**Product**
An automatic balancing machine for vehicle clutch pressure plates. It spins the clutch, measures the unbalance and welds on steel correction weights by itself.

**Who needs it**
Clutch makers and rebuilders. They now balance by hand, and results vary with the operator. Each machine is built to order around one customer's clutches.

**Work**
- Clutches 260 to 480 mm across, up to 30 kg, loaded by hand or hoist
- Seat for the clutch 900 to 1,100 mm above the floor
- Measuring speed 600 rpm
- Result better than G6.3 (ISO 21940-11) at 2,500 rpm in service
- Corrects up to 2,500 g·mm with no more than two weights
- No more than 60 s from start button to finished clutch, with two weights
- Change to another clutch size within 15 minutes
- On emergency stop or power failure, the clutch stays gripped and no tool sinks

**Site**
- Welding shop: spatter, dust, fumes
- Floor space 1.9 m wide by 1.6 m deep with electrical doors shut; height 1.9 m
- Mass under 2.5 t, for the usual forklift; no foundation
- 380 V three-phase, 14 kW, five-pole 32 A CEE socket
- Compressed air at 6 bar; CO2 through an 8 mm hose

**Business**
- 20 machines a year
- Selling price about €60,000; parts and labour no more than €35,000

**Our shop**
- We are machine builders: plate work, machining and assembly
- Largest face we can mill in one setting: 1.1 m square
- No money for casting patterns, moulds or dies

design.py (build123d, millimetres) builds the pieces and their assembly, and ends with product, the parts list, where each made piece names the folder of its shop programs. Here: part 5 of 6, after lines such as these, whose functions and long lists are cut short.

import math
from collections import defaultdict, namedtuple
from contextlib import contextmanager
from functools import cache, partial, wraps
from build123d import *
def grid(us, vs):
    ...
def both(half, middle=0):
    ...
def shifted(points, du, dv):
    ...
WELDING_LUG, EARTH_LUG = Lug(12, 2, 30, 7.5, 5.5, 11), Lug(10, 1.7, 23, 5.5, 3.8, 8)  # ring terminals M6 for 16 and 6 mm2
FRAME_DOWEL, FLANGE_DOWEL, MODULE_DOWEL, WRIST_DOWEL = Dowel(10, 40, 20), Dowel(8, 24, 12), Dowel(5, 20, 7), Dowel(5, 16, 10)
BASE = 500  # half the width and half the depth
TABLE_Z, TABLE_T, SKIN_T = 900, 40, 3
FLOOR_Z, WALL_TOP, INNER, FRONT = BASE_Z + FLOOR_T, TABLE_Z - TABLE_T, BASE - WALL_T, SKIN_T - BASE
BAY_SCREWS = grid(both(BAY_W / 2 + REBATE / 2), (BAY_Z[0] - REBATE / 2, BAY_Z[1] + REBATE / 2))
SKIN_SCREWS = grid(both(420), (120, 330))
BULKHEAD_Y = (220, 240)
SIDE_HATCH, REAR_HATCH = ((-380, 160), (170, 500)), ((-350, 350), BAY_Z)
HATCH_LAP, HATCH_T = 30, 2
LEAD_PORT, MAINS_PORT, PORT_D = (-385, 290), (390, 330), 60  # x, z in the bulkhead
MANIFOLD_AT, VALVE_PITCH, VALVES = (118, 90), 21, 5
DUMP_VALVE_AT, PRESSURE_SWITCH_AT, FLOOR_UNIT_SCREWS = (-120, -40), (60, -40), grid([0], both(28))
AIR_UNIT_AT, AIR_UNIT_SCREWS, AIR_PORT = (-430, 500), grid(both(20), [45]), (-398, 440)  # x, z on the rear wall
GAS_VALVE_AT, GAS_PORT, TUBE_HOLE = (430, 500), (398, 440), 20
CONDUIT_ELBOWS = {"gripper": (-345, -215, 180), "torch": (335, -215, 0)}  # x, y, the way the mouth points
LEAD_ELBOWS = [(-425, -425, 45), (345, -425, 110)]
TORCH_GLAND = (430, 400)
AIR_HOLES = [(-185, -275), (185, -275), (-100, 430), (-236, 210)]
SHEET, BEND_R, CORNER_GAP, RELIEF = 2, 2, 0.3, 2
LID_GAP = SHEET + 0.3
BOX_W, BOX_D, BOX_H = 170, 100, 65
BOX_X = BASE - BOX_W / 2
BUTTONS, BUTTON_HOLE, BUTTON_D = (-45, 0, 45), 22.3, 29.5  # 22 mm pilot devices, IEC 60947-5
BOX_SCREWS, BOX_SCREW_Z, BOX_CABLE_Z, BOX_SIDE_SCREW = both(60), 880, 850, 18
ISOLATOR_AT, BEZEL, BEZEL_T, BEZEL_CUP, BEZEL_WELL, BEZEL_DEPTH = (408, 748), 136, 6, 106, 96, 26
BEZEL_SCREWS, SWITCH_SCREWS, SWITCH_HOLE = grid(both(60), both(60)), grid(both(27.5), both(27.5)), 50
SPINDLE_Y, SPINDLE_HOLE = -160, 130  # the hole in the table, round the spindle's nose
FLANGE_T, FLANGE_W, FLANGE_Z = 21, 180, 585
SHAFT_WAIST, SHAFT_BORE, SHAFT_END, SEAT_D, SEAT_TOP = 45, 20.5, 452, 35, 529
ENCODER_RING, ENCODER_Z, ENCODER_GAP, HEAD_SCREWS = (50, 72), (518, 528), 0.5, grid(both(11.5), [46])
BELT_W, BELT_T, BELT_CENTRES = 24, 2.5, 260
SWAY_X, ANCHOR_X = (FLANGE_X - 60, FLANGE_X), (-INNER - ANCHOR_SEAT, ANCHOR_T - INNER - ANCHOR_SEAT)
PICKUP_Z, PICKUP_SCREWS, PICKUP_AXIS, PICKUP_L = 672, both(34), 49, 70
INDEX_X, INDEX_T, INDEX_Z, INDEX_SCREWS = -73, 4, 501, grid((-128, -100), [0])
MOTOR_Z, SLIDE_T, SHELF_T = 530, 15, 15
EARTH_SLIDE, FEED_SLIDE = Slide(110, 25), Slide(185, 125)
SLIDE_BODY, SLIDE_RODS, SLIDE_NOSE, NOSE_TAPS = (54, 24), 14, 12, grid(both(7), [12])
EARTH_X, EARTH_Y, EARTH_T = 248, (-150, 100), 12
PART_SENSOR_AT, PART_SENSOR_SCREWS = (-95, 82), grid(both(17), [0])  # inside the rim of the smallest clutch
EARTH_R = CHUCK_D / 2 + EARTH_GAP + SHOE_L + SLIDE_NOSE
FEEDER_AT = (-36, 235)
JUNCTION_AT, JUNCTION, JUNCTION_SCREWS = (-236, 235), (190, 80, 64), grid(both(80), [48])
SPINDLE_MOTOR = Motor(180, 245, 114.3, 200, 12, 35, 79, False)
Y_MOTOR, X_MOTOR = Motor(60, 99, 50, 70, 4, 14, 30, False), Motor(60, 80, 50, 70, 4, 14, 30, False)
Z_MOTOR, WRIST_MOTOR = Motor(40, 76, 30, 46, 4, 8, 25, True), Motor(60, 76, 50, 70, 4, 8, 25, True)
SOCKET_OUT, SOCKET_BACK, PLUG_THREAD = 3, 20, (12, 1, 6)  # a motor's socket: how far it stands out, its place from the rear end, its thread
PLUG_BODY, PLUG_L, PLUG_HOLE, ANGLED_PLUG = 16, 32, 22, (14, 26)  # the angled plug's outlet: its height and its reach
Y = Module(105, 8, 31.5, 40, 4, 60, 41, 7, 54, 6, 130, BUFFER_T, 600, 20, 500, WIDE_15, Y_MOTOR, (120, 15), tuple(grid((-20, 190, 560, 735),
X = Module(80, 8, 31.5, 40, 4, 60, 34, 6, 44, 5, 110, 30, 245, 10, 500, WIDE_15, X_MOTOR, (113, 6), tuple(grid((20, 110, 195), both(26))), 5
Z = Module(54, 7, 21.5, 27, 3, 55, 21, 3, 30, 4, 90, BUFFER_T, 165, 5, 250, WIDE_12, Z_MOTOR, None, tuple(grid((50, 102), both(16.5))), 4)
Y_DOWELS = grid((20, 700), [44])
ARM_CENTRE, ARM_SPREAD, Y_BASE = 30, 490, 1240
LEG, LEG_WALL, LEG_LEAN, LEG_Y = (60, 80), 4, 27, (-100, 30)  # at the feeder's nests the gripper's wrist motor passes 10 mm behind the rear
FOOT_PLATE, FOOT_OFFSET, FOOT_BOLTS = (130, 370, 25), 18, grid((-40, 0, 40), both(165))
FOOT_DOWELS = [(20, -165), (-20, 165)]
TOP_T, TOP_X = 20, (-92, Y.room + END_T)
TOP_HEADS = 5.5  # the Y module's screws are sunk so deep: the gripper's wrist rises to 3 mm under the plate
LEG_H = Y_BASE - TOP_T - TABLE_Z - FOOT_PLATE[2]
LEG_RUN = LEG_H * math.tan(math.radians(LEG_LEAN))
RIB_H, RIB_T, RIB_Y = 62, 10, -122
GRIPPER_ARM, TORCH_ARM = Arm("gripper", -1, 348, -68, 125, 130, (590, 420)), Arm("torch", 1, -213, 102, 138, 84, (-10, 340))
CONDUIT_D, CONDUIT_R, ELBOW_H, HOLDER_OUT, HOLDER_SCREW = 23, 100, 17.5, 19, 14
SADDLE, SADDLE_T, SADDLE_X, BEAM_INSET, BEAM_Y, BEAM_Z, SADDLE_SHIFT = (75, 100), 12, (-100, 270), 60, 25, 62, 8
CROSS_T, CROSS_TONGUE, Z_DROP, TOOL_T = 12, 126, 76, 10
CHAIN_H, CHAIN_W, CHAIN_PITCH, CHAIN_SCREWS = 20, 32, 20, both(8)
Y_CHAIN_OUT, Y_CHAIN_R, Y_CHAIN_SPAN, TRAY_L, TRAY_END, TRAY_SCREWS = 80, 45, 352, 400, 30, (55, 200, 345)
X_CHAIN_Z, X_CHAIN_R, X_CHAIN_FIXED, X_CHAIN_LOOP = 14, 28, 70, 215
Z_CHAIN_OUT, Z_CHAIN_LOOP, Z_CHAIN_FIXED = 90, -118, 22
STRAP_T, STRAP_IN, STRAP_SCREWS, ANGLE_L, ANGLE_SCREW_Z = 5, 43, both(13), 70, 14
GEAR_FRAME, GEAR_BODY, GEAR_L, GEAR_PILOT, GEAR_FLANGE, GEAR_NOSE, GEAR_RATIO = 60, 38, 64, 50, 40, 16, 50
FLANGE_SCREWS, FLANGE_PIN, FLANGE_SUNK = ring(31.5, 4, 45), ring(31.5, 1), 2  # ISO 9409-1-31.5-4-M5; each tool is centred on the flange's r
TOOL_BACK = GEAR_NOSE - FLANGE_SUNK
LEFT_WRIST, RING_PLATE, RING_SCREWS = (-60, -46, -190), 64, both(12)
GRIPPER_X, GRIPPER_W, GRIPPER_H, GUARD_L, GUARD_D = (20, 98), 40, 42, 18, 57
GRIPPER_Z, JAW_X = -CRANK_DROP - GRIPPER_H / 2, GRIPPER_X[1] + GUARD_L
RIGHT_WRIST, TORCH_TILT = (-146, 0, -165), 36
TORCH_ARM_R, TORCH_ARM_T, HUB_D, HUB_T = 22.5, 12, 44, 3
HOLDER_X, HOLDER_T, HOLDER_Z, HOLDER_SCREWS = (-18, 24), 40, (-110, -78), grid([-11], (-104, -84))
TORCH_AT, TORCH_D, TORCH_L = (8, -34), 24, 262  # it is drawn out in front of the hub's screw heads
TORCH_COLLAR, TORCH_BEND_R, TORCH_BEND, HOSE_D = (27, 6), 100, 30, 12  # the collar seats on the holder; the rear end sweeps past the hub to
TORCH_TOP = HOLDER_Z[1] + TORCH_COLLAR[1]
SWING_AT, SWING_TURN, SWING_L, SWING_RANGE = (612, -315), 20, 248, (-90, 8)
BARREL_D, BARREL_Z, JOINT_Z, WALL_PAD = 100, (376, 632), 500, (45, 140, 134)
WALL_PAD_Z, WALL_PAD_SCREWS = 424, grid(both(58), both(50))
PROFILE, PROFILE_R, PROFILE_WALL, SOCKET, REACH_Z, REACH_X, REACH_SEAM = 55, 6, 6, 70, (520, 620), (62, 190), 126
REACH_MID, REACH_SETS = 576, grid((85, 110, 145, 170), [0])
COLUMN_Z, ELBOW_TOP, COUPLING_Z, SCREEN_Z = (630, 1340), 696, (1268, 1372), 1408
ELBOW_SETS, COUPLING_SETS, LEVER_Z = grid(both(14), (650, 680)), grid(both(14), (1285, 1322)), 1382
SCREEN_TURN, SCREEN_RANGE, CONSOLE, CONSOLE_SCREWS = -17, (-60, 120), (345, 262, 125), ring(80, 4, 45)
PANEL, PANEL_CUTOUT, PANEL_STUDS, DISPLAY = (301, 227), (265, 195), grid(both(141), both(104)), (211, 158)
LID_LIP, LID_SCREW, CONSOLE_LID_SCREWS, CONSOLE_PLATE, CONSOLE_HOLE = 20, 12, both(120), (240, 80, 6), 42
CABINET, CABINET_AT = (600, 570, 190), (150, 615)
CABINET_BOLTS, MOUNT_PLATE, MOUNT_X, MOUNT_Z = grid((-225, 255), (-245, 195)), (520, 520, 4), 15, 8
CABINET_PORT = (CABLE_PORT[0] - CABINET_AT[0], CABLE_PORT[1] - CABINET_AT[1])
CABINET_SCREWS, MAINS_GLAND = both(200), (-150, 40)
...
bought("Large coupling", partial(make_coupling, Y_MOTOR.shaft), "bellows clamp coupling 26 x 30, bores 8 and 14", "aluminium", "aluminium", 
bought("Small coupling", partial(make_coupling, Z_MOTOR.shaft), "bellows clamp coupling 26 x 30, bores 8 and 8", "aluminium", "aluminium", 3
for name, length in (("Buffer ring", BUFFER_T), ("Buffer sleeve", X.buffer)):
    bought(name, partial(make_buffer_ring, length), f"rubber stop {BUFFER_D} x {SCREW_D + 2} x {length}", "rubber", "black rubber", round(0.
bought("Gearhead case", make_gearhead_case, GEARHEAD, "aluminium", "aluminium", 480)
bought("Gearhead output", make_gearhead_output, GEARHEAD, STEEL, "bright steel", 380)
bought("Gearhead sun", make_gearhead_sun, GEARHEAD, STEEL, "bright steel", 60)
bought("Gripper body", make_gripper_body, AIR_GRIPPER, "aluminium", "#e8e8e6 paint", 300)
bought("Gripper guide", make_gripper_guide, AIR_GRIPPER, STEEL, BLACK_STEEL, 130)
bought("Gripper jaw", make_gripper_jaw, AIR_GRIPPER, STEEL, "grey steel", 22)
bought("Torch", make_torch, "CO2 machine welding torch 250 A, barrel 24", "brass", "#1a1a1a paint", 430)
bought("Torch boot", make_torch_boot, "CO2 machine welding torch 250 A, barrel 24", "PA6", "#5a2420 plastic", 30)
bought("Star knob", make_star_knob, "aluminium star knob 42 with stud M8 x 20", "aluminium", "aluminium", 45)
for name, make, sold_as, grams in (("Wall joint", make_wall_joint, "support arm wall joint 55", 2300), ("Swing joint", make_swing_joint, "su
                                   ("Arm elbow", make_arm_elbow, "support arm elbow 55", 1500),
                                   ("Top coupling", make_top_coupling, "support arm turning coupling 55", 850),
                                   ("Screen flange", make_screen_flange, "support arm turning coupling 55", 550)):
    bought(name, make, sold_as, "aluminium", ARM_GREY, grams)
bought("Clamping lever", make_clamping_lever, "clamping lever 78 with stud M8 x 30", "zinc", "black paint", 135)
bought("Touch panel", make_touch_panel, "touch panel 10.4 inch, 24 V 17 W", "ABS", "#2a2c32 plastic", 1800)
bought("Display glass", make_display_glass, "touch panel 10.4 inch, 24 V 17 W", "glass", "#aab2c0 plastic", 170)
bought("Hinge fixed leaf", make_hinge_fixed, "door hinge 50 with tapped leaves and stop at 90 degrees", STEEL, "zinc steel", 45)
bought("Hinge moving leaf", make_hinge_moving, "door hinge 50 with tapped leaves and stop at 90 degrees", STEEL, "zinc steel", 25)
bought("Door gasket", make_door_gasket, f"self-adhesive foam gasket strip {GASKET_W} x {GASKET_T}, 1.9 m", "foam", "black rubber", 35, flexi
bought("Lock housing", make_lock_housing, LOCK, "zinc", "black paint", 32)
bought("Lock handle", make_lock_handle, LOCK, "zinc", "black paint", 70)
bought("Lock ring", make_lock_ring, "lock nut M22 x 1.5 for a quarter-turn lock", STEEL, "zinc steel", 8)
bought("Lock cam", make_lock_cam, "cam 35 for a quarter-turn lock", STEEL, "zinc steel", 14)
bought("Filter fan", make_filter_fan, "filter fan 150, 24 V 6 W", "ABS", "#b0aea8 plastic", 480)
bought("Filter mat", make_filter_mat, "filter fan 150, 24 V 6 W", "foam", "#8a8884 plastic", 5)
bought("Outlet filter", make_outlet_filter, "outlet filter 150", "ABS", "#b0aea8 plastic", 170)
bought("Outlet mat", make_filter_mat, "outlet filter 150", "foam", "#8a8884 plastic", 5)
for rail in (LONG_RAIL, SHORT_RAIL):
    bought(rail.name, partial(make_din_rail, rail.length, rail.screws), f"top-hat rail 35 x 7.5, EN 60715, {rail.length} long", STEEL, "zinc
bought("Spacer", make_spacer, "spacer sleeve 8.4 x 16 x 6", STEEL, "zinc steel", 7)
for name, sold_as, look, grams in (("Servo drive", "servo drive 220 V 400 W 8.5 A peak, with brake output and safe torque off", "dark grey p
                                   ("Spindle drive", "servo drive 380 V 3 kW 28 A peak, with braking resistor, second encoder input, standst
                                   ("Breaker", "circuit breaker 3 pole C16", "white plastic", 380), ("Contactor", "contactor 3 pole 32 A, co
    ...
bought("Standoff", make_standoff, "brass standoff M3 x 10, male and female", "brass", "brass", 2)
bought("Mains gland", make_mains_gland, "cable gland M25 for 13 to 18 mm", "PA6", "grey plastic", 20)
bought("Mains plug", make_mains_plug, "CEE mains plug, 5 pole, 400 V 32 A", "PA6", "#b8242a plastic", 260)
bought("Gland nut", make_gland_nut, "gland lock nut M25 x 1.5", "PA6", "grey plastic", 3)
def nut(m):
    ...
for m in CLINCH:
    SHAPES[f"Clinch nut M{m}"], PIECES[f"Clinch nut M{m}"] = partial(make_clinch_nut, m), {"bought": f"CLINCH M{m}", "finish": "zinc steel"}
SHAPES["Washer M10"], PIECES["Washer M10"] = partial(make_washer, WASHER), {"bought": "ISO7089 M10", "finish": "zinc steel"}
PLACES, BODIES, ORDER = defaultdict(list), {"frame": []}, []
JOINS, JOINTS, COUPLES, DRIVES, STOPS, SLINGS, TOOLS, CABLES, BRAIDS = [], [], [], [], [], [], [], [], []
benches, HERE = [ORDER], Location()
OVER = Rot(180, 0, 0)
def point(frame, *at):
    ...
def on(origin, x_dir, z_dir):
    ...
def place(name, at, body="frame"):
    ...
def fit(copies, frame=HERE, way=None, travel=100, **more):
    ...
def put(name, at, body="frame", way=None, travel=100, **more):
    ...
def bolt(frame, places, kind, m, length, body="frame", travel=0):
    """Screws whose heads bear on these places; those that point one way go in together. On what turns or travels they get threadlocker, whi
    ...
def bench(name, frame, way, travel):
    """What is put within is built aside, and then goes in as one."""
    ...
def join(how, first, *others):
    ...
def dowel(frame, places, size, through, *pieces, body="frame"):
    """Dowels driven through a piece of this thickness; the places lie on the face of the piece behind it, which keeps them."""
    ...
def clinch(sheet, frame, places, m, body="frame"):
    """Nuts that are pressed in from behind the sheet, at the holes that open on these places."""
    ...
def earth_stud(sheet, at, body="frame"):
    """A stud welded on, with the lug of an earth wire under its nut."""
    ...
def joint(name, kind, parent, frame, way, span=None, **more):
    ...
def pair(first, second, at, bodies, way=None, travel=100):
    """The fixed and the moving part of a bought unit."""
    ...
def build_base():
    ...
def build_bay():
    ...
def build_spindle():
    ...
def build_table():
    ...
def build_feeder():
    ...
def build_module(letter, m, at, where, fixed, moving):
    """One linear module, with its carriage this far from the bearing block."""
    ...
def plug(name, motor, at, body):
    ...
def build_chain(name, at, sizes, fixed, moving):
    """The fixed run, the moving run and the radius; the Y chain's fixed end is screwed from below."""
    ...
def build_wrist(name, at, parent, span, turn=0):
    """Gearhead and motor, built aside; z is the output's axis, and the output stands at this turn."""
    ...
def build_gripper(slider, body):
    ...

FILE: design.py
def build_torch(slider, body):
    wrist = slider * Pos(*RIGHT_WRIST)
    put("Torch plate", slider, body)
    output = wrist * on((0, 0, 0), "+X", "-Y")
    build_wrist("torch wrist", output, body, (-96, 9), TORCH_TILT)
    arm, body = wrist * Pos(0, -TOOL_BACK, 0) * Rot(0, -TORCH_TILT, 0), "torch wrist"
    with bench("torch arm", arm, "-Y", 60):
        put("Torch arm", arm, body)
        put("Torch holder", arm, body, "-Y")
        bolt(arm, spots("+Y", 0, HOLDER_SCREWS), "Sunk", 5, 25, body)
    disc = arm * on((0, -TORCH_ARM_T, 0), "+X", "-Y")
    put("Hub disc", disc, body, "+Z")
    bolt(disc, spots("+Z", HUB_T, FLANGE_SCREWS), "Cap", 5, 20, body)
    at = arm * Pos(*TORCH_AT, 0)
    torch, _ = pair("Torch", "Torch boot", at, (body, body), "+Z", TORCH_L + HOLDER_Z[1] + 5)
    put("Star knob", arm * spots("-X", TORCH_AT[0] - TORCH_D / 2 + 0.03 - 20, [(TORCH_AT[1], sum(HOLDER_Z) / 2)])[0], body, "+Z", 30)
    TOOLS.append({"on": torch, "at": point(at, 0, 0, -TORCH_L), "payload_kg": 3})
    return at


def build_arm(arm):
    side, (y_body, x_body, z_body), title = arm.side, (f"{arm.name} {axis}" for axis in "YXZ"), arm.name.title()
    outward = Rot(0, 0, 90 - 90 * side)
    y_at = Pos(arm_x(side), arm.y_datum, Y_BASE) * Rot(0, 0, 90 * side)
    foot_at = Pos(foot_x(side), 0, TABLE_Z)
    with bench(arm.name + " pedestal", HERE, "+Z", 100):
        with bench(arm.name + " weldment", HERE, None, 0):
            foot = put("Pedestal foot", foot_at)
            legs = [put("Pedestal leg", Pos(arm_x(side) - side * LEG_RUN / 2, y, Y_BASE - TOP_T - LEG_H / 2) * outward * Rot(0, LEG_LEAN, 0), way="+Z") for y in LEG_Y]
            if side < 0:
                join("weld", put("Pedestal rib", Pos(arm_x(side) + LEG_RUN - LEG_SPAN / 2, RIB_Y, TABLE_Z + FOOT_PLATE[2]) * outward, way="+X"), foot, legs[0])
            join("weld", foot, *legs)
            top = put("Pedestal top", y_at, way="+Z")
            join("weld", top, *legs)
        tray_at = y_at * Pos(tray_start(arm), -Y.width / 2, TRAY_TOP - 3)
        put("Chain tray", tray_at, way="-Y")
        bolt(tray_at, spots("-Y", -3, grid(TRAY_SCREWS, [-5 - TRAY_TOP + 3])), "Cap", 4, 10)
        holders = [y_at * Pos(x, -Y.width / 2, -TOP_T / 2) for x in arm.holders]
        fit([place("Conduit holder", at) for at in holders], y_at, "-Y", 40)
        bolt(HERE, [at * spots("-Y", -3, [(HOLDER_SCREW, 0)])[0] for at in holders], "Cap", 4, 10)
        with bench(y_body, y_at, "+Z", 100):
            module, y_motor = build_module("Y", Y, y_at, side * (arm.y - arm.y_datum), "frame", y_body)
        bolt(y_at, spots("-Z", TOP_HEADS - TOP_T, Y.mounts), "Cap", Y.mount_screw, 25)
        dowel(y_at, spots("-Z", 0, Y_DOWELS), MODULE_DOWEL, TOP_T, module, top)
        plug("Motor plug", Y_MOTOR, y_motor, "frame")
    bolt(foot_at, spots("+Z", FOOT_PLATE[2], FOOT_BOLTS), "Cap", 12, 45)
    dowel(foot_at, spots("+Z", 0, FOOT_DOWELS), FRAME_DOWEL, FOOT_PLATE[2], "Table-1", foot)

    saddle_at, back = Pos(arm_x(side), arm.y + SADDLE_SHIFT, Y_BASE + Y.top), BEAM_Y + SADDLE_T
    put("Left saddle" if side < 0 else "Right saddle", saddle_at, y_body, "+Z")
    bolt(saddle_at, spots("+Z", SADDLE_T, saddle_screws()), "Cap", Y.ear_screw, 20, y_body)
    x_at = saddle_at * on((-side * BEAM_INSET, BEAM_Y, BEAM_Z), "+X" if side < 0 else "-X", "-Y")
    with bench(x_body, x_at, "+Z", 80):
        _, x_motor = build_module("X", X, x_at, arm.x, y_body, x_body)
    bolt(saddle_at, spots("+Y", back, beam_screws(side)), "Cap", X.mount_screw, 20, y_body)
    plug("Motor plug", X_MOTOR, x_motor, y_body)

    cross = saddle_at * Pos(-side * (BEAM_INSET + arm.x), BEAM_Y - X.top, BEAM_Z)
    z_at = cross * on((0, -CROSS_T, Z_DROP), "-Z", "-Y")
    with bench(arm.name + " upright", cross, "-Y", 100):
        with bench(z_body, z_at, None, 0):
            plug("Motor plug", Z_MOTOR, build_module("Z", Z, z_at, arm.z, x_body, z_body)[1], x_body)
        put("Cross plate", cross, x_body, "+Y")
        bolt(cross, spots("+Y", 0, CROSS_SCREWS), "Sunk", Z.mount_screw, 20, x_body)
    bolt(cross, spots("-Y", -CROSS_T, X.ear_holes), "Cap", X.ear_screw, 20, x_body)
    put("Fixed strap", cross * Pos(0, -CROSS_T - STRAP_T / 2, 0) * outward, x_body, "+Y" if side < 0 else "-Y")
    bolt(cross, spots("-Y", -CROSS_T - STRAP_T, grid([side * STRAP_IN], STRAP_SCREWS)), "Cap", 4, 12, x_body)

    slider = cross * Pos(0, -CROSS_T - Z.top, Z_DROP - arm.z)
    with bench(arm.name + " tool", slider, "-Y", 200):
        torch = (build_gripper if side < 0 else build_torch)(slider, z_body)
    bolt(slider, spots("-Y", -TOOL_T, [p for p in SLIDER_SCREWS if p[0] * side < 0]), "Cap", Z.ear_screw, 16, z_body)
    put("Moving strap", slider * Pos(0, -TOOL_T - STRAP_T / 2, 0) * outward, z_body, "+Y" if side < 0 else "-Y")
    bolt(slider, spots("-Y", -TOOL_T - STRAP_T, [p for p in SLIDER_SCREWS if p[0] * side > 0]), "Cap", Z.ear_screw, 20, z_body)

    for at, body in ((saddle_at * Pos(side * Y_CHAIN_OUT, back, SADDLE_T), y_body), (cross * Pos(0, 0, X_CHAIN_TOP - CHAIN_H / 2), x_body)):
        put("Chain angle", at, body, "+Y")
        bolt(at, spots("+Y", STRAP_T, grid(CHAIN_SCREWS, [ANGLE_SCREW_Z])), "Cap", 4, 12, body)
    end = arm.y_datum + side * y_chain_end(arm)
    loop = end + Y_CHAIN_SPAN - (arm.y_datum + side * (Y.near + Y.stroke * (side > 0)) - arm.y) / 2
    y_chain = build_chain(title + " Y chain", on((arm_x(side) + side * Y_CHAIN_OUT, loop, Y_BASE + Y_CHAIN_TOP - Y_CHAIN_R), "+Y", "+Z"),
                          (loop - end, loop - arm.y - SADDLE_SHIFT - back - ANGLE_REACH, Y_CHAIN_R), "frame", y_body)
    loop = X_CHAIN_LOOP + arm.x / 2
    x_chain = build_chain(title + " X chain", saddle_at * on((-side * (BEAM_INSET + loop), BEAM_Y - X_CHAIN_Z, BEAM_Z + X_CHAIN_TOP - X_CHAIN_R), "+X" if side < 0 else "-X", "+Z"),
                          (loop - X_CHAIN_FIXED, loop - arm.x, X_CHAIN_R), y_body, x_body)
    loop, radius = Z_CHAIN_LOOP + (Z_DROP - arm.z) / 2, (Z.top + TOOL_T) / 2
    z_chain = build_chain(title + " Z chain", cross * on((side * Z_CHAIN_OUT, -CROSS_T - STRAP_T - CHAIN_H / 2 - radius, loop), "-Z", "-Y"),
                          (Z_CHAIN_FIXED - loop, Z_DROP - arm.z - loop, radius), x_body, z_body)
    return {"y": y_at, "saddle": saddle_at, "cross": cross, "z": z_at, "slider": slider, "torch": torch, "chains": (y_chain, x_chain, z_chain)}

def build_front():
    put("Front skin", HERE, way="-Y", travel=30)
    bolt(HERE, spots("-Y", -BASE, SKIN_SCREWS), "Button", 6, 16)
    for side, caps in ((-1, ("Green cap", "Red cap", "Green cap")), (1, ("Green cap", "White cap", "Stop head"))):
        bracket = Pos(side * BOX_X, LID_GAP - BASE - BOX_D / 2, TABLE_Z - BOX_H)
        with bench("left bracket" if side < 0 else "right bracket", bracket, "-Y", 100):
            holes = [p for way, x in zip(("-X", "+X"), both(BOX_W / 2 - SHEET)) for p in spots(way, x, [(-LID_GAP, BOX_SIDE_SCREW)])]
            clinch(put("Box bracket", bracket), bracket, holes, 4)
        bolt(HERE, spots("-Y", -BASE - SHEET, [p for p in BOX_HOLES if p[0] * side > 0]), "Cap", 6, 16)
        join("press", put("Cable bush", on((side * BOX_X, -BASE - SHEET, BOX_CABLE_Z), "+X", "-Y"), way="+Z", travel=50), "Front wall-1")
        box = on((side * BOX_X, -BASE - BOX_D / 2, TABLE_Z), "+X", "-Z")
        with bench("left buttons" if side < 0 else "right buttons", box, "-Z", 80):
            put("Button box", box)
            for x, cap in zip(BUTTONS, caps):
                at = box * Pos(x, 0, 0) * OVER
                pair("Stop barrel" if cap == "Stop head" else "Button barrel", cap, at, ("frame", "frame"), "+Z", 30)
                put("Contact block", at, way="-Z", travel=70)
        bolt(box, [p for way, x in zip(("-X", "+X"), both(BOX_W / 2)) for p in spots(way, x, [(0, BOX_H - BOX_SIDE_SCREW)])], "Button", 4, 6)
    bezel = on((ISOLATOR_AT[0], -BASE, ISOLATOR_AT[1]), "+X", "-Y")
    put("Isolator bezel", bezel, way="+Z", travel=60)
    bolt(bezel, spots("+Z", BEZEL_T, BEZEL_SCREWS), "Cap", 5, 16)
    switch = bezel * Pos(0, 0, -BEZEL_DEPTH)
    pair("Isolator body", "Isolator handle", switch, ("frame", "frame"), "+Z", 120)
    bolt(switch, spots("+Z", 4, SWITCH_SCREWS), "Button", 4, 10)
    for name, at, hatch in (("Side cover", on((-BASE - HATCH_T, 0, 0), "+Y", "+X"), SIDE_HATCH), ("Rear cover", on((0, BASE + HATCH_T, 0), "+X", "-Y"), REAR_HATCH)):
        put(name, at, way="-Z", travel=30)
        bolt(at, spots("-Z", 0, hatch_screws(hatch)), "Button", 6, 12)
    put("Front cover", HERE, way="-Y", travel=30)
    bolt(HERE, spots("-Y", -BASE, BAY_SCREWS), "Button", 6, 12)


CABINET_FRAME = on((BASE, *CABINET_AT), "+Y", "+X")
LID_STUD = CABINET_FRAME * on((*LID_EARTH, CABINET[2] - SHEET), "-X", "-Z")
DOOR_PIN = CABINET_FRAME * Pos(DOOR_X, DOOR_Y, CABINET[2] + DOOR_GAP / 2)
DOOR_FRAME = DOOR_PIN * Rot(0, 90 - DOOR_AJAR, 0)
DOOR_STUD = DOOR_FRAME * on((-DOOR_GAP / 2, *DOOR_EARTH), "+Z", "+X")


def build_panel(plate):
    """The mounting plate with the control on it."""
    face, depth = plate * Pos(0, 0, MOUNT_PLATE[2]), CABINET[2]
    put("Mounting plate", plate)
    for rail in (LONG_RAIL, SHORT_RAIL):
        for x, y in rail.at:
            carrier = put(rail.name, face * Pos(x, y, 0), way="+Z", travel=20)
            bolt(face * Pos(x, y, 0), spots("+Z", DIN_T, grid(rail.screws, [0])), "Button", 4, 6)
            row = [(at, name) for name, device in DEVICES.items() for at in device.places if device.clips and at[1] == y]
            for at, name in sorted(row, reverse=True):
                join("clamp", put(name, face * Pos(*at, 0), way="-X", travel=at[0] - x + rail.length / 2 + DEVICES[name].width), carrier)
    for name, device in DEVICES.items():
        if not device.clips:
            fit([place(name, face * Pos(x, y, 0)) for x, y in device.places], face, "+Z", depth)
            bolt(face, spots("+Z", 3, [p for spot in device.places for p in shifted(device_screws(device), *spot)]), "Cap", 4, 8)
    board = face * Pos(*BOARD_AT, BOARD_STANDOFF)
    fit([place("Standoff", board * Pos(x, y, -BOARD_STANDOFF)) for x, y in BOARD_SCREWS], face, "+Z", depth)
    put("Measuring board", board, way="+Z", travel=depth)
    bolt(board, spots("+Z", BOARD[2], BOARD_SCREWS), "Cap", 3, 6)


def build_door():
    """The door with its quarter-turn lock."""
    door = put("Cabinet door", DOOR_FRAME * Pos(-DOOR_GAP / 2, 0, 0), "door")
    earth_stud(door, DOOR_STUD, "door")
    lock = DOOR_FRAME * on((-DOOR_GAP / 2 - DOOR_T, 0, LOCK_X - DOOR_X), "+Z", "-X")
    unit = pair("Lock housing", "Lock handle", lock, ("door", "door lock"), "+Z", 30)
    put("Lock ring", lock * Pos(0, 0, -DOOR_T - 4), "door", "-Z", 20)
    put("Lock cam", lock, "door lock", "-Z", 20)
    bolt(lock, spots("-Z", CAM_Z - LOCK_CAM[2], CENTRE), "Button", 5, 6, "door lock")
    joint("door lock", "hinge", "door", lock, "+Z", (0, 90), holds_by="hand")
    STOPS.extend({"joint": "door lock", "at": end, "between": unit} for end in (0, 90))
    return door


def build_cabinet():
    at, (width, height, depth) = CABINET_FRAME, CABINET
    plate = at * Pos(0, 0, MOUNT_Z)
    face = plate * Pos(0, 0, MOUNT_PLATE[2])
    with bench("cabinet", at, "+Z", 100):
        cabinet = put("Cabinet", at)
        earth_stud(cabinet, at * Pos(*CABINET_EARTH, SHEET))
        clinch(cabinet, at, filter_nuts(), 4)
    fit([place("Spacer", at * Pos(x, y, SHEET)) for x, y in CABINET_BOLTS], at, "+Z", depth)
    with bench("control panel", at, "+Z", depth):
        build_panel(plate)
    bolt(face, spots("+Z", 0, CABINET_BOLTS), "Cap", 8, 25)
    join("press", put("Port sleeve", face * Pos(*CABINET_PORT, 0), way="+Z", travel=depth), "Right wall-1")
    for unit, way, x in zip((("Filter fan", "Filter mat"), ("Outlet filter", "Outlet mat")), ("-X", "+X"), both(width / 2)):
        vent = at * spots(way, x, [FAN_AT])[0]
        pair(*unit, vent, ("frame", "frame"), "+Z", 60)
        bolt(vent, spots("+Z", 4, FAN_SCREWS), "Cap", 4, 8)
    gland = at * spots("-Y", -height / 2, [MAINS_GLAND])[0]
    put("Mains gland", gland, way="+Z", travel=30)
    put("Gland nut", gland * Pos(0, 0, -SHEET - 3.5), way="-Z", travel=15)
    put("Mains plug", at * on((MAINS_GLAND[0] + PLUG_RUN, PLUG_D / 2 - CABINET_AT[1], MAINS_GLAND[1]), "+Y", "+X"), way="+Z")
    front = at * Pos(0, 0, depth)
    with bench("cabinet front", at, "+Z", 40):
        sheet = put("Cabinet lid", front * OVER)
        earth_stud(sheet, LID_STUD)
        clinch(sheet, front * OVER, lid_nuts(width, height, CABINET_SCREWS), 4)
        gasket = put("Door gasket", front * Pos(0, DOOR_Y, 0), way="+Z")
        join("glue", gasket, sheet)
        for y in HINGE_Y:
            leaves = fit([place("Hinge fixed leaf", DOOR_PIN * Pos(0, y, 0)), place("Hinge moving leaf", DOOR_FRAME * Pos(0, y, 0), "door")], at, "+Z")
        bolt(DOOR_PIN, spots("-Z", -DOOR_GAP / 2 - SHEET, grid([HINGE_LEAF], HINGE_HOLES)), "Button", 4, 5)
        with bench("door", DOOR_FRAME, "-X", 100):
            door = build_door()
        bolt(DOOR_FRAME, spots("-X", -DOOR_GAP / 2 - DOOR_T, grid(HINGE_HOLES, [HINGE_LEAF])), "Button", 4, 6, "door")
    bolt(at, lid_screws(width, height, depth - LID_SCREW, CABINET_SCREWS), "Button", 4, 6)
    joint("door", "hinge", "frame", DOOR_PIN, "+Y", (DOOR_AJAR - 90, DOOR_AJAR), holds_by="hand")
    STOPS.extend([{"joint": "door", "at": DOOR_AJAR - 90, "between": leaves}, {"joint": "door", "at": DOOR_AJAR, "between": [door, gasket]}])


WALL_FRAME = Pos(*SWING_AT, 0)
SWING_FRAME = WALL_FRAME * Rot(0, 0, SWING_TURN)
COLUMN_FRAME = SWING_FRAME * Pos(SWING_L, 0, 0)
SCREEN_FRAME = COLUMN_FRAME * Rot(0, 0, SCREEN_TURN - SWING_TURN)


def build_screen():
    swing, column, screen, arm = SWING_FRAME, COLUMN_FRAME, SCREEN_FRAME, "screen arm"
    wall = fit([place("Wall joint", WALL_FRAME), place("Swing joint", swing, arm)], HERE, "+X")
    bolt(WALL_FRAME, spots("+X", BASE - SWING_AT[0] + 15, shifted(WALL_PAD_SCREWS, 0, WALL_PAD_Z)), "Cap", 8, 30)
    put("Arm reach", swing * on((REACH_X[0], 0, REACH_MID), "+Y", "+X"), arm, "+Z", 70)
    put("Arm elbow", swing, arm, "+X", 70)
    bolt(swing, cap_screw(1), "Set", 8, 8, arm)
    bolt(swing, spots("+Z", REACH_MID + PROFILE / 2 + 16, REACH_SETS), "Set", 8, 16, arm)
    put("Arm column", column * Pos(0, 0, COLUMN_Z[0]), arm, "+Z", 80)
    top = fit([place("Top coupling", column, arm), place("Screen flange", screen, "screen")], HERE, "+Z")
    bolt(column, spots("-X", -PROFILE / 2 - 8, ELBOW_SETS + COUPLING_SETS), "Set", 8, 8, arm)
    lever = put("Clamping lever", screen * on((26 + 30, 0, LEVER_Z), "-Z", "+X"), "screen", "+Z", 40)
    width, height, depth = CONSOLE
    console = screen * on((0, -depth / 2, SCREEN_Z + height / 2), "+X", "+Y")
    put("Console", console, "screen", "-Y")
    put("Console plate", screen * Pos(0, 0, SCREEN_Z + SHEET), "screen", "+Y", depth)
    bolt(screen, spots("+Z", SCREEN_Z + SHEET + CONSOLE_PLATE[2], CONSOLE_SCREWS), "Cap", 6, 16, "screen")
    join("glue", *pair("Touch panel", "Display glass", console, ("screen", "screen"), "-Z", 60))  # the glass comes bonded into its panel
    fit([place(nut(4), console * Pos(x, y, SHEET), "screen") for x, y in PANEL_STUDS], console, "+Z", depth)
    back = console * Pos(0, 0, depth) * OVER
    with bench("console lid", back, "-Z", 30):
        clinch(put("Console lid", back, "screen"), back, lid_nuts(width, height, CONSOLE_LID_SCREWS), 4, "screen")
    bolt(console, lid_screws(width, height, depth - LID_SCREW, CONSOLE_LID_SCREWS), "Button", 4, 6, "screen")
    joint(arm, "hinge", "frame", WALL_FRAME * Pos(0, 0, JOINT_Z), "+Z", SWING_RANGE, holds_by="hand")
    joint("screen", "hinge", arm, column * Pos(0, 0, COUPLING_Z[1]), "+Z", SCREEN_RANGE, holds_by=[lever, top[0]])
    STOPS.extend({"joint": name, "at": end, "between": unit} for name, span, unit in ((arm, SWING_RANGE, wall), ("screen", SCREEN_RANGE, top)) for end in span)


build_base()
build_bay()
build_spindle()
build_table()
build_feeder()
ARMS = {arm: build_arm(arm) for arm in (GRIPPER_ARM, TORCH_ARM)}
build_front()
build_screen()
build_cabinet()


# ---------------------------------------------------------------- cables and air lines

PORT_LANES = iter(sorted((p for p in grid(range(-42, 43, 14), range(-42, 43, 14)) if math.hypot(*p) <= 42), key=lambda p: (-p[1], p[0])))
WIRING_Z, RISER_X, CEILING, WINDOW_Z = 176, 405, 825, 705  # over the units in the cabinet; beside the port; under the table; through the flexure, over the pickup
SERVO_CABLE, TUBE, MAINS = 6, 4, 13
BLACK, GREY, BLUE, GREEN = "black rubber", "grey rubber", "#2a4a9a plastic", "#8aa82c plastic"


def via(*points, frame=HERE, body="frame", bend=None):
    return [(body, (frame * Pos(*p)).position, bend) for p in points]


def cable(d, finish, *runs, bend=48):
    """A cable along straight runs; each corner is rounded to the bend radius, or less where its legs are too short."""
    bodies, corners, bends = zip(*[corner for run in runs for corner in run])
    legs = [b - a for a, b in zip(corners, corners[1:])]
    turns = [0, *[math.tan(math.radians(a.get_angle(b)) / 2) for a, b in zip(legs, legs[1:])], 0]
    room = [leg.length / max(a + b, 1e-6) for leg, a, b in zip(legs, turns, turns[1:])]
    stations = [(bodies[0], corners[0], legs[0])]
    for k in range(1, len(legs)):
        tangent = turns[k] * min(bends[k] or bend, room[k - 1], room[k])
        stations += [(bodies[k], corners[k] - legs[k - 1].normalized() * tangent, legs[k - 1]), (bodies[k], corners[k] + legs[k].normalized() * tangent, legs[k])]
    stations.append((bodies[-1], corners[-1], legs[-1]))
    stations = [stations[0], *[b for a, b in zip(stations, stations[1:]) if (b[1] - a[1]).length > 0.5]]
    CABLES.append({"d": d, "finish": finish, "through": [[body, [round(v, 1) for v in at], [round(v, 3) for v in way.normalized()]] for body, at, way in stations]})


def terminal(name, row, k=0, across=0):
    """From a unit's upper (1) or lower (-1) terminals up to the level of the wiring."""
    if name == "Measuring board":
        x, y, z = BOARD_AT[0] + across, BOARD_AT[1] + row * BOARD_PLUG_Y, BOARD_STANDOFF + BOARD[2] + 10
    else:
        _, height, z, places, _ = DEVICES[name]
        x, y = places[k][0] + across, places[k][1] + row * 0.42 * height
    return via((x, y, MOUNT_Z + MOUNT_PLATE[2] + z), (x, y, WIRING_Z), frame=CABINET_FRAME)


def through_port(*start):
    """From a terminal through a lane of the port, into the bay."""
    dx, dy = next(PORT_LANES)
    x, y = CABINET_PORT[0] + dx, CABINET_PORT[1] + dy
    return terminal(*start) + via((x, y, WIRING_Z), (x, y, RISER_X - BASE - dy / 2), frame=CABINET_FRAME)


def valve_port(valve, line):
    return via((MANIFOLD_AT[0] + VALVE_X[valve], MANIFOLD_AT[1] + 20 * line, FLOOR_Z + 68))


def rising(run, z):
    last = run[-1][1]
    return run + via((last.X, last.Y, z))


def through_chain(chain, lane, fixed, moving, ends=(0, 0)):
    """Along a chain, in a lane (across, outward); ends: how far beyond its two end links the cable runs straight."""
    (at, (run, free, radius)), (y, out) = chain, lane
    r = radius + out
    return via((-run - ends[0], y, -r), (r, y, -r), frame=at, body=fixed) + via((r, y, r), (-free - ends[1], y, r), frame=at, body=moving)


def into_lug(lug, size, run, body="frame"):
    """The last straight stretch of a wire, into the barrel of its ring terminal."""
    mouth = size.length - size.width / 2
    return via((mouth + run, 0, size.tube / 2), (mouth, 0, size.tube / 2), frame=lug, body=body)


def wire_cabinet():
    power = [(10, ("Line filter", 1), ("Contactor", -1, 0, 10)), (10, ("Contactor", 1, 0, -10), ("Breaker", 1, 0)), (10, ("Contactor", 1, 0, 12), ("Breaker", 1, 1, -12)),
             (8, ("Breaker", -1, 0), ("Spindle drive", 1)), (10, ("Contactor", 1), ("Servo breaker", 1)),
             *[(7, ("Servo breaker", -1, 0, pole), ("Servo drive", 1, first, -8)) for pole, first in ((-18, 0), (0, 3), (18, 6))],
             (6, ("Line filter", 1, 0, 18), ("Control breaker", 1)), (6, ("Control breaker", -1), ("Power supply", 1, 0, 6))]
    control = [(("Power supply", -1), ("PLC", -1, 0, 50)), (("Power supply", -1, 0, -8), ("Safety relay", -1)), (("Power supply", -1, 0, 8), ("Measuring board", -1, 0, -BOARD_PLUG_X)),
               (("Safety relay", 1, 0, -6), ("Contactor", -1, 0, -12)), (("Safety relay", 1, 0, 6), ("Spindle drive", -1, 0, 26)), (("Safety relay", -1, 0, 6), ("PLC", -1, 0, -45)),
               (("PLC", 1, 0, 30), ("Spindle drive", -1, 0, -24)), (("PLC", -1, 0, 30), ("Measuring board", -1, 0, BOARD_PLUG_X)),
               (("PLC", 1, 0, 15), ("Spindle drive", 1, 0, 24))]
    for d, start, end in power + [(4, *ends) for ends in control]:
        cable(d, GREY, terminal(*start), terminal(*end)[::-1])
    drives = [("Servo drive", 1, k) for k in range(len(SERVO_DRIVE.places))]
    for start, end in zip([("Spindle drive", 1, 0), *drives[:0:-1]], drives[::-1]):  # bus and safe torque off go from drive to drive
        cable(6, GREY, terminal(*start, 8 if start in drives else -16), terminal(*end, 8)[::-1])
    for k in (0, 1, 3, 4, 6):  # the drives of one phase
        cable(7, GREY, terminal("Servo drive", 1, k, -8), terminal("Servo drive", 1, k + 1, -8)[::-1])
    fan_x = 38 - CABINET[0] / 2
    cable(3, GREY, terminal("Power supply", 1, 0, -10), via((fan_x + 30, FAN_AT[0] - 45, WIRING_Z), (fan_x + 30, FAN_AT[0] - 45, FAN_AT[1] + 50),
                                                            (fan_x, FAN_AT[0] - 45, FAN_AT[1] + 50), frame=CABINET_FRAME))
    x, z = MAINS_GLAND
    cable(15, BLACK, via((x, TERMINALS.places[0][1] - TERMINALS.height / 2, z), (x, PLUG_D / 2 - CABINET_AT[1], z),
                         (x + PLUG_RUN, PLUG_D / 2 - CABINET_AT[1], z), frame=CABINET_FRAME), bend=90)


def wire_earth():
    """Base, cabinet, lid and door each have a wire of 6 mm2 to the terminal row."""
    base, cabinet, front, door = PLACES["Earth lug"]
    inside = partial(via, frame=CABINET_FRAME)
    cable(4, GREEN, through_port("Terminal rail", -1, 0, 36), into_lug(base, EARTH_LUG, 38), bend=20)
    cable(4, GREEN, terminal("Terminal rail", -1, 0, -36), inside((CABINET_EARTH[0], CABINET_EARTH[1] - 58, WIRING_Z)), into_lug(cabinet, EARTH_LUG, 40), bend=20)
    cable(4, GREEN, terminal("Terminal rail", -1, 0, -24), into_lug(front, EARTH_LUG, 80), bend=20)
    cable(4, GREEN, terminal("Terminal rail", 1, 0, -36), inside((DOOR_X + 95, DOOR_Y - 70, WIRING_Z - 10), (DOOR_X + 85, DOOR_Y - 50, CABINET[2] + 25)),
          into_lug(door, EARTH_LUG, 50, "door"), bend=20)


def wire_arm(arm, first_drive):
    """Four servo cables, and for the gripper two air lines and the lead of its switches, run in the conduit and then through the chains."""
    frames, side, (y_body, x_body, z_body) = ARMS[arm], arm.side, (f"{arm.name} {axis}" for axis in "YXZ")
    x, y, _ = CONDUIT_ELBOWS[arm.name]
    beside, run_z, end = arm_x(side) + side * (Y.width / 2 + HOLDER_OUT), Y_BASE - TOP_T / 2, arm.y_datum + side * y_chain_end(arm) - TRAY_END - 45
    hanging = [(-475, -290, 1035), (-480, -335, 1122), (beside, -414, run_z)] if side < 0 else [(495, -258, 1040), (534, -300, 1130), (beside, -345, run_z)]
    conduit = [(x + side * 85, y, TABLE_Z + ELBOW_H), *hanging, (beside, end, run_z)]
    cable(CONDUIT_D, BLACK, via((x + side * 22, y, TABLE_Z + ELBOW_H), *conduit), bend=CONDUIT_R)
    cores = iter(enumerate([*grid(both(4.3), both(4.3)), *grid([0], both(7.6)), (7.6, 0)]))

    def to_arm():
        """The next core, from its drive or valve to the upper end of the conduit."""
        k, (dx, dy) = next(cores)
        level = CEILING - 15 - 7 * k if side > 0 else WINDOW_Z + 7 * k
        start = through_port("Servo drive", -1, first_drive + k) if k < 4 else valve_port(1, k - 4) if k < 6 else through_port("PLC", 1, 0, 50)
        below = via(*[(x + 40 + dx, 60 + dy, level)] * (side < 0), (x + dx, y + dy, level))
        elbow = via((x + dx, y + dy, TABLE_Z + ELBOW_H - side * dx), bend=max(3 * SERVO_CABLE, ELBOW_H - side * dx))
        return rising(start, level) + below + elbow + via(*conduit, frame=Pos(0.7 * dy, 0.7 * dy, -side * dx), bend=CONDUIT_R)

    tail = Y.motor.frame / 2 + SOCKET_OUT + PLUG_L
    to_plug = via((Y.plug_x, -tail - 28, Y.axis), (Y.plug_x, -tail, Y.axis), frame=frames["y"])
    if side < 0:
        cable(SERVO_CABLE, BLACK, to_arm(), via((beside - 8, end + 30, run_z - 22), (beside - 17, 480, run_z - 22)), to_plug, bend=30)
    else:  # it leaves the conduit below the hood
        cable(SERVO_CABLE, BLACK, to_arm()[:-2], via((beside - 22, -328, run_z - 38), (beside + 17, -350, run_z)), to_plug, bend=30)

    y_chain, x_chain, z_chain = frames["chains"]
    on_saddle, on_cross, on_slider = (partial(via, frame=frames[name], body=body) for name, body in (("saddle", y_body), ("cross", x_body), ("slider", z_body)))

    def to_saddle(lane, beyond=12):
        return to_arm() + through_chain(y_chain, lane, "frame", y_body, (30, beyond))

    def to_cross(lane, ends):
        """Over the X beam; the lane keeps its side."""
        across, top = -lane[0], BEAM_Z + X.width / 2 + CHAIN_H / 2 - lane[1]
        climb = on_saddle((side * Y_CHAIN_OUT + across, BEAM_Y + SADDLE_T + ANGLE_REACH - 18, top + 8),
                          (side * Y_CHAIN_OUT + across, BEAM_Y - X_CHAIN_Z - side * lane[0], top + 8), (-side * 40, BEAM_Y - X_CHAIN_Z - side * lane[0], top))
        return to_saddle(lane) + climb + through_chain(x_chain, lane, y_body, x_body, ends)

    def to_slider(lane):
        x, y = side * Z_CHAIN_OUT + lane[0], -CROSS_T - STRAP_T - CHAIN_H / 2 + lane[1]
        return to_cross(lane, (30, 28)) + on_cross((x - side * 25, y + 30, X_CHAIN_TOP - 22)) + through_chain(z_chain, lane, x_body, z_body, (42, 52))

    plug_x, back = side * -(BEAM_INSET + X.plug_x), BEAM_Y + SADDLE_T
    tail = BEAM_Y - X.axis + X.motor.frame / 2 + SOCKET_OUT + PLUG_L
    cable(SERVO_CABLE, BLACK, to_saddle((0, 0), 4), on_saddle((plug_x, tail + 24, BEAM_Z), (plug_x, tail, BEAM_Z)))
    tail, plug_z = -CROSS_T - Z.axis + Z.motor.frame / 2 + SOCKET_OUT + PLUG_L, Z_DROP - Z.plug_x
    cable(SERVO_CABLE, BLACK, to_cross((10.5 * side, 0), (30, 8)), on_cross((0, tail + 30, plug_z), (0, tail, plug_z)), bend=30)
    out, along = WRIST_MOTOR.frame / 2 + SOCKET_OUT + ANGLED_PLUG[0], GEAR_L + WRIST_MOTOR.length - SOCKET_BACK - ANGLED_PLUG[1]
    if side < 0:
        wx, wy, wz = LEFT_WRIST
        cable(SERVO_CABLE, BLACK, to_slider((10.5, 0)), on_slider((-22, -30, 50), (-12, -30, -70), (-70, -22, -140), (wx - along + 65, wy + out + 6, wz + 40),
                                                                  (wx - along + 40, wy + out + 4, wz), (wx - along, wy + out, wz)))
        for d, lane, across, down in ((TUBE, (-5.4, 1.5), -2.7, 0), (TUBE, (5.4, 1.5), 2.7, 0), (3, (-5.4, -3.5), 0, 10)):
            port = (wx + TOOL_BACK + GRIPPER_X[0], wy + 3 * across, wz + GRIPPER_Z - down)
            cable(d, BLACK, to_slider(lane), on_slider((-42 + across, -36 - down / 2, 40), (-40 + across, -42 - down / 2, -120),
                                                       (wx + 2 * across, wy - 48, wz + 35), (wx + 2 * across, wy - 48, wz - 45 - down)),
                  via((wx - 8, port[1] - 6, port[2]), port, frame=frames["slider"], body="gripper wrist"))
    else:
        wx, _, wz = RIGHT_WRIST
        cable(SERVO_CABLE, BLACK, to_slider((-10.5, 0)), on_slider((20, -28, 50), (-45, -22, -35), (-100, -18, -55),
                                                                   (wx + 14, 30, -62), (wx, 40, wz + out), (wx, along, wz + out)))


def wire_base():
    motor_y, motor_z = SPINDLE_Y + SPINDLE_MOTOR.frame / 2 + 3, MOTOR_Z + SPINDLE_MOTOR.length - 20
    for d, across in ((9, 15), (6, -15)):  # power and encoder
        cable(d, BLACK, rising(through_port("Spindle drive", -1, 0, across), motor_z), via((BELT_CENTRES + across, 30, motor_z), (BELT_CENTRES + across, motor_y, motor_z)))
    for side in (-1, 1):
        x = side * BOX_X
        cable(5, GREY, rising(through_port("Safety relay" if side > 0 else "PLC", 1), CEILING + 10),
              via((RISER_X + 15, -380, CEILING + 10), *[(x, -380, CEILING + 10)] * (side < 0), (x, -425, BOX_CABLE_Z),
                  (x, -BASE - 10, BOX_CABLE_Z), (x, -BASE - BOX_D / 2 + 17, BOX_CABLE_Z + 10)), bend=20)
        for near, far in zip(BUTTONS, BUTTONS[1:]):  # on to the other buttons
            cable(3, GREY, via(*[(x + dx, -BASE - BOX_D / 2, BOX_CABLE_Z + 14) for dx in (near + 13, far - 13)]))
    back = -BASE + BEZEL_DEPTH + 62
    for start, dz in ((("Terminal rail", 1), 12), (("Line filter", -1), -12)):
        cable(MAINS, BLACK, rising(through_port(*start), ISOLATOR_AT[1] + dz), via((ISOLATOR_AT[0], back + 100, ISOLATOR_AT[1] + dz), (ISOLATOR_AT[0], back, ISOLATOR_AT[1] + dz)))
    pickup_x = ANCHOR_X[1] + PICKUP_AXIS
    cable(4, GREY, rising(through_port("Measuring board", 1, 0, -BOARD_PLUG_X), PICKUP_Z), via((pickup_x, 150, PICKUP_Z), (pickup_x, SPINDLE_Y + PICKUP_L / 2, PICKUP_Z)), bend=30)
    head_y, head_z = SPINDLE_Y + ENCODER_RING[1] / 2 + ENCODER_GAP + 16, ENCODER_Z[1]
    cable(5, BLACK, rising(through_port("Spindle drive", -1), head_z + 30), via((0, 40, head_z), (0, head_y, head_z)))
    cable(3, BLACK, rising(through_port("Measuring board", 1, 0, BOARD_PLUG_X), PICKUP_Z - 8),
          via((INDEX_X, 130, PICKUP_Z - 8), (INDEX_X, 0, FLANGE_Z - 5), (INDEX_X, SPINDLE_Y, FLANGE_Z - 5), (INDEX_X, SPINDLE_Y, INDEX_Z + 66)))
    x, y = AIR_HOLES[3]
    cable(7, GREY, rising(through_port("PLC", 1, 0, -30), CEILING - 30), via((x, y - 20, CEILING - 30), (x, y, WALL_TOP - 15), (x, y, TABLE_Z)))
    x, y = MANIFOLD_AT
    cable(6, BLACK, rising(through_port("PLC", -1, 0, -30), 260), via((x + 170, y, FLOOR_Z + 11), (x + 72, y, FLOOR_Z + 11)), bend=70)
    cable(4, BLACK, rising(through_port("Safety relay", -1, 0, -6), 250), via((x + 170, y - 18, FLOOR_Z + 11), (x + 72, y - 18, FLOOR_Z + 11)), bend=70)  # the valves' 24 V
    x, y = DUMP_VALVE_AT
    cable(3, BLACK, rising(through_port("Safety relay", 1, 0, -3), 240), via((260, 20, FLOOR_Z + 41), (x + 80, 20, FLOOR_Z + 41), (x + 55, y, FLOOR_Z + 41), (x + 17, y, FLOOR_Z + 41)))
    x, y = PRESSURE_SWITCH_AT
    cable(3, BLACK, rising(through_port("PLC", -1, 0, -15), 230), via((260, y, FLOOR_Z + 14), (x + 18, y, FLOOR_Z + 14)))
    console = SCREEN_FRAME * Pos(0, 0, SCREEN_Z)
    cable(7, GREY, rising(through_port("PLC", 1, 0, -50), 335), via((RISER_X - 15, SWING_AT[1], 335), (RISER_X - 15, SWING_AT[1], WALL_PAD_Z), (*SWING_AT, WALL_PAD_Z)),
          via((0, 0, REACH_MID), (SWING_L, 0, REACH_MID), frame=SWING_FRAME, body="screen arm"),
          via((0, 0, 30), (0, 35, 80), (0, 35, 140), (0, 46 - CONSOLE[2] / 2, 140), frame=console, body="screen"), bend=30)
    x, y = JUNCTION_AT
    for side in (-1, 1):  # the cylinders' end switches
        end = side * (EARTH_R + EARTH_SLIDE.length)
        if side < 0:
            lie = [(x - 18, 100, TABLE_Z + 2), (x - 18, y - JUNCTION[1] / 2, TABLE_Z + 15)]
        else:
            lie = [(end + 30, 450, TABLE_Z + 2), (x + 50, 450, TABLE_Z + 2), (x + 50, y + JUNCTION[1] / 2, TABLE_Z + 20)]
        cable(3, BLACK, via((end, SPINDLE_Y, TABLE_Z + 28), (end + side * 14, SPINDLE_Y, TABLE_Z + 28), (end + side * 14, SPINDLE_Y + 130, TABLE_Z + 2), *lie))
    sensor_x, sensor_y = PART_SENSOR_AT[0], SPINDLE_Y + PART_SENSOR_AT[1] + 8
    cable(3, BLACK, via((sensor_x, sensor_y, TABLE_Z + 22), (sensor_x, sensor_y + 25, TABLE_Z + 22), (sensor_x - 30, sensor_y + 70, TABLE_Z + 2),
                        (x + 18, 100, TABLE_Z + 2), (x + 18, y - JUNCTION[1] / 2, TABLE_Z + 15)))
    end = FEEDER_AT[1] + FEED_SLIDE_Y + FEED_SLIDE.length
    cable(3, BLACK, via((FEEDER_AT[0], end, TABLE_Z + 12), (FEEDER_AT[0], 442, TABLE_Z + 2), (x + 62, 442, TABLE_Z + 2), (x + 62, y + JUNCTION[1] / 2, TABLE_Z + 20)))

def wire_welder():
    left, right = (WELDER_AT[0] + x for x in both(WELDER[0] / 2 + 14))
    (near, far), z, (port_x, port_z) = both(45, WELDER_AT[1]), FLOOR_Z + 90, MAINS_PORT
    for d, start, dx, y in ((MAINS, ("Breaker", -1, 1), -8, near), (6, ("PLC", -1), 10, far)):
        run = through_port(*start)
        cable(d, BLACK, run, via((port_x + dx, run[-1][1].Y, port_z), (port_x + dx, y, port_z), (port_x - 90, y, z), (right, y, z)))
    feed_x, feed_z, feed_y = *WIRE_FEEDER_AT, BULKHEAD_Y[1]
    cable(6, BLACK, via((right - 14, near, z + 180), (feed_x, feed_y + 36, z + 180), (feed_x, feed_y + 36, feed_z - 150)))
    cable(10, BLACK, via((left, far, z), (left - 70, far, z), (left - 70, far, 520), (feed_x + 36, far, 520), (feed_x + 36, far, feed_z), (feed_x + 36, feed_y + 68, feed_z)))
    cable(1, "copper", via((SPOOL_AT[0], feed_y + 59, SPOOL_AT[1] + 88), (SPOOL_AT[0] + 40, feed_y + 59, SPOOL_AT[1] + 88),
                           (feed_x - 90, feed_y + 59, feed_z), (feed_x - 48, feed_y + 59, feed_z)), bend=150)
    (gas_x, gas_z), (port_x, port_z) = GAS_VALVE_AT, GAS_PORT
    cable(8, BLACK, via((gas_x - 32, BASE + 35, gas_z), (port_x - 55, BASE + 35, gas_z), (port_x - 55, BASE + 45, port_z), (port_x, BASE + 45, port_z),
                        (port_x, 400, port_z), (feed_x + 70, feed_y + 59, feed_z - 100), (feed_x + 70, feed_y + 59, feed_z - 14)))
    cable(3, BLACK, via((gas_x, BASE + 48, gas_z + 24), (gas_x, BASE + 70, gas_z + 24), (gas_x, BASE + 70, port_z), (port_x + 6, BASE + 50, port_z),
                        (port_x + 6, 380, port_z), (feed_x + 100, feed_y + 30, feed_z - 35), (feed_x + 48, feed_y + 30, feed_z - 35)), bend=20)
    x, y = TORCH_GLAND  # one hose brings wire, current and gas to the torch, in line with its rear end
    connector = ARMS[TORCH_ARM]["torch"] * Pos(TORCH_BEND_R, 0, TORCH_TOP) * Rot(0, TORCH_BEND, 0) * Pos(-TORCH_BEND_R, 0, 0)
    cable(HOSE_D, BLACK, via((feed_x + 90, feed_y + 59, feed_z), (x - 20, feed_y + 59, feed_z), (x, y, feed_z + 90), (x, y, TABLE_Z + 100), (x + 75, y - 130, 1150), (x - 35, y - 150, 1280)),
          via((-115, 210, -72), (-125, 100, -54), frame=ARMS[TORCH_ARM]["slider"], body="torch Z"),
          via((0, 0, 115), (0, 0, 0), frame=connector, body="torch wrist"), bend=90)
    for name, on_jaw, on_chuck in BRAIDS:  # 16 mm2 each: the current passes round the jaws' slideways
        cable(WELDING_LUG.bore, "tin", into_lug(on_jaw, WELDING_LUG, 34, name)[::-1], into_lug(on_chuck, WELDING_LUG, 34, "spindle"))
    for side, (x, y, turn), lug, name in zip((-1, 1), LEAD_ELBOWS, PLACES["Cable lug"], ("left earth", "right earth")):
        dx, elbow = side * 6, Pos(x, y, TABLE_Z) * Rot(0, 0, turn)
        across = [] if side < 0 else [(-60, 150, 300), (130, 130, 235), (x, -330, 200)]
        cable(9, BLACK, via((left, near + dx, z), (LEAD_PORT[0] + dx, near + dx + 15, z), (LEAD_PORT[0] + dx, near + dx + 15, LEAD_PORT[1] - 8),
                            (LEAD_PORT[0] + dx, 160, LEAD_PORT[1] - 8), *across), via((-3, 0, 300 - TABLE_Z), frame=elbow), via((-3, 0, 17), frame=elbow, bend=28),
              via((80, 0, 17), frame=elbow), via((side * 260, -270, TABLE_Z + 42)), into_lug(lug, WELDING_LUG, 76, name), bend=110)


def pipe_air():
    x, y = MANIFOLD_AT
    (port_x, port_z), (dump_x, dump_y) = AIR_PORT, DUMP_VALVE_AT
    cable(8, BLUE, via((AIR_UNIT_AT[0] + 21, BASE + 35, AIR_UNIT_AT[1]), (port_x + 55, BASE + 35, AIR_UNIT_AT[1]), (port_x + 55, BASE + 45, port_z),
                       (port_x, BASE + 45, port_z), (port_x, 320, port_z), (LEAD_PORT[0], 300, LEAD_PORT[1] + 12),
                       (LEAD_PORT[0], 150, LEAD_PORT[1] + 12), (dump_x - 130, dump_y, FLOOR_Z + 11), (dump_x - 32, dump_y, FLOOR_Z + 11)))
    cable(8, BLUE, via((dump_x + 32, dump_y, FLOOR_Z + 11), (dump_x + 95, dump_y, FLOOR_Z + 11), (x - 130, y, FLOOR_Z + 11), (x - 72, y, FLOOR_Z + 11)))
    switch_x, switch_y = PRESSURE_SWITCH_AT
    cable(TUBE, BLACK, rising(valve_port(0, 0), 250), via((switch_x + 10, switch_y, 250), (switch_x + 10, switch_y, FLOOR_Z + 40)))
    cable(TUBE, BLACK, via((switch_x - 10, switch_y, FLOOR_Z + 40), (switch_x - 10, switch_y, 300), (0, SPINDLE_Y, 350), (0, SPINDLE_Y, SHAFT_END - 30)), bend=70)
    for line, dx in enumerate(both(3.5)):
        level = CEILING + 5 * line
        for side, (hole_x, hole_y), valve in zip((-1, 1), AIR_HOLES, (2, 3)):
            throttle_x, z = side * (EARTH_R - slide_ports(EARTH_SLIDE)[line][0]), TABLE_Z + EARTH_T + SLIDE_BODY[1] / 2
            cable(TUBE, BLACK, rising(valve_port(valve, line), level), via((110, hole_y - 30, level), (hole_x - side * dx, hole_y - 3, level),
                                                                           (hole_x - side * dx, hole_y - 3, z + 6), (throttle_x, SPINDLE_Y - 75, z),
                                                                           (throttle_x, SPINDLE_Y - 51, z)), bend=20)
        (hole_x, hole_y), throttle_y = AIR_HOLES[2], FEEDER_AT[1] + FEED_SLIDE_Y - slide_ports(FEED_SLIDE)[line][0]
        cable(TUBE, BLACK, rising(valve_port(4, line), level + 10), via((hole_x - dx, hole_y, level + 10), (hole_x - dx, hole_y, TABLE_Z + 12),
                                                                        (hole_x - dx - 4, throttle_y, TABLE_Z + 12), (FEEDER_AT[0] - 51, throttle_y, TABLE_Z + 12)), bend=20)


wire_cabinet()
wire_arm(GRIPPER_ARM, 0)
wire_arm(TORCH_ARM, 4)
wire_base()
wire_welder()
wire_earth()
pipe_air()


def copies(name):
    shape = SHAPES[name]()
    return [Part(shape.wrapped.Moved(at.wrapped)) for at in PLACES[name]]


def entry(name):
    """A piece as the product lists it; a bought unit gives its threads."""
    threads = SHAPES[name]().features["threads"] if "grams" in PIECES[name] and not PIECES[name]["bought"].startswith("ISO") else []
    return {**PIECES[name], **({"threads": threads} if threads else {})}


if __name__ == "__main__":
    assembly = Compound(children=[
        *copies("Floor plate"),  # Floor plate
        *copies("Front wall"),  # Front wall
        *copies("Rear wall"),  # Rear wall
        *copies("Left wall"),  # Left wall
        *copies("Right wall"),  # Right wall
        *copies("Bulkhead"),  # Bulkhead
        *copies("Motor shelf"),  # Motor shelf
        *copies("Shelf gusset"),  # Shelf gusset
        *copies("Jack lug"),  # Jack lug
        *copies("Table"),  # Table
        *copies("Front skin"),  # Front skin
        *copies("Front cover"),  # Front cover
        *copies("Side cover"),  # Side cover
        *copies("Rear cover"),  # Rear cover
        *copies("Button box"),  # Button box
        *copies("Box bracket"),  # Box bracket
        *copies("Isolator bezel"),  # Isolator bezel
        *copies("Anchor block"),  # Anchor block
        *copies("Sway block"),  # Sway block
        *copies("Flexure plate"),  # Flexure plate
        *copies("Leaf clamp"),  # Leaf clamp
        *copies("Index bracket"),  # Index bracket
        *copies("Spindle housing"),  # Spindle housing
        *copies("Nose cap"),  # Nose cap
        *copies("Tail cap"),  # Tail cap
        *copies("Spindle shaft"),  # Spindle shaft
        *copies("Seal sleeve"),  # Seal sleeve
        *copies("Spindle pulley"),  # Spindle pulley
        *copies("Motor pulley"),  # Motor pulley
        *copies("End washer"),  # End washer
        *copies("Motor slide"),  # Motor slide
        *copies("Top jaw"),  # Top jaw
        *copies("Earth plate"),  # Earth plate
        *copies("Earth shoe"),  # Earth shoe
        *copies("Feeder riser"),  # Feeder riser
        *copies("Feeder bed"),  # Feeder bed
        *copies("Feeder bridge"),  # Feeder bridge
        *copies("Feeder shuttle"),  # Feeder shuttle
        *copies("Shuttle dog"),  # Shuttle dog
        *copies("Magazine post"),  # Magazine post
        *copies("Weight A"),  # Weight A
        *copies("Weight B"),  # Weight B
        *copies("Weight C"),  # Weight C
        *copies("Weight D"),  # Weight D
        *copies("Pedestal foot"),  # Pedestal foot
        *copies("Pedestal leg"),  # Pedestal leg
        *copies("Pedestal rib"),  # Pedestal rib
        *copies("Pedestal top"),  # Pedestal top
        *copies("Y body"),  # Y body
        *copies("X body"),  # X body
        *copies("Z body"),  # Z body
        *copies("Y cover"),  # Y cover
        *copies("X cover"),  # X cover
        *copies("Z cover"),  # Z cover
        *copies("Y motor block"),  # Y motor block
        *copies("X motor block"),  # X motor block
        *copies("Z motor block"),  # Z motor block
        *copies("Y end plate"),  # Y end plate
        *copies("X end plate"),  # X end plate
        *copies("Z end plate"),  # Z end plate
        *copies("Y carriage"),  # Y carriage
        *copies("X carriage"),  # X carriage
        *copies("Z carriage"),  # Z carriage
        *copies("Y hood"),  # Y hood
        *copies("X hood"),  # X hood
        *copies("Bearing retainer"),  # Bearing retainer
        *copies("Chain tray"),  # Chain tray
        *copies("Chain angle"),  # Chain angle
        *copies("Left saddle"),  # Left saddle
        *copies("Right saddle"),  # Right saddle
        *copies("Cross plate"),  # Cross plate
        *copies("Fixed strap"),  # Fixed strap
        *copies("Moving strap"),  # Moving strap
        *copies("Gripper plate"),  # Gripper plate
        *copies("Wrist plate"),  # Wrist plate
        *copies("Gripper crank"),  # Gripper crank
        *copies("Finger"),  # Finger
        *copies("Torch plate"),  # Torch plate
        *copies("Torch arm"),  # Torch arm
        *copies("Hub disc"),  # Hub disc
        *copies("Torch holder"),  # Torch holder
        *copies("Arm reach"),  # Arm reach
        *copies("Arm column"),  # Arm column
        *copies("Console"),  # Console
        *copies("Console lid"),  # Console lid
        *copies("Cabinet"),  # Cabinet
        *copies("Cabinet lid"),  # Cabinet lid
        *copies("Cabinet door"),  # Cabinet door
        *copies("Mounting plate"),  # Mounting plate
        *copies("Measuring board"),  # Measuring board
        *copies("Console plate"),  # Console plate
        *copies("Rating plate"),  # Rating plate
        *copies("Pickup arm"),  # Pickup arm
        *copies("Levelling foot"),  # Levelling foot
        *copies("Button barrel"),  # Button barrel
        *copies("Green cap"),  # Green cap
        *copies("Red cap"),  # Red cap
        *copies("White cap"),  # White cap
        *copies("Stop barrel"),  # Stop barrel
        *copies("Stop head"),  # Stop head
        *copies("Contact block"),  # Contact block
        *copies("Isolator body"),  # Isolator body
        *copies("Isolator handle"),  # Isolator handle
        *copies("Wiring duct"),  # Wiring duct
        *copies("Valve manifold"),  # Valve manifold
        *copies("Blanking plug"),  # Blanking plug
        *copies("Dump valve"),  # Dump valve
        *copies("Pressure switch"),  # Pressure switch
        *copies("Air unit"),  # Air unit
        *copies("Gas valve"),  # Gas valve
        *copies("Torch gland"),  # Torch gland
        *copies("Conduit elbow"),  # Conduit elbow
        *copies("Lead elbow"),  # Lead elbow
        *copies("Conduit holder"),  # Conduit holder
        *copies("Grommet"),  # Grommet
        *copies("Cable bush"),  # Cable bush
        *copies("Tube bush"),  # Tube bush
        *copies("Port sleeve"),  # Port sleeve
        *copies("Welder"),  # Welder
        *copies("Wire feeder"),  # Wire feeder
        *copies("Spool hub"),  # Spool hub
        *copies("Spool nut"),  # Spool nut
        *copies("Wire spool"),  # Wire spool
        *copies("Spindle motor"),  # Spindle motor
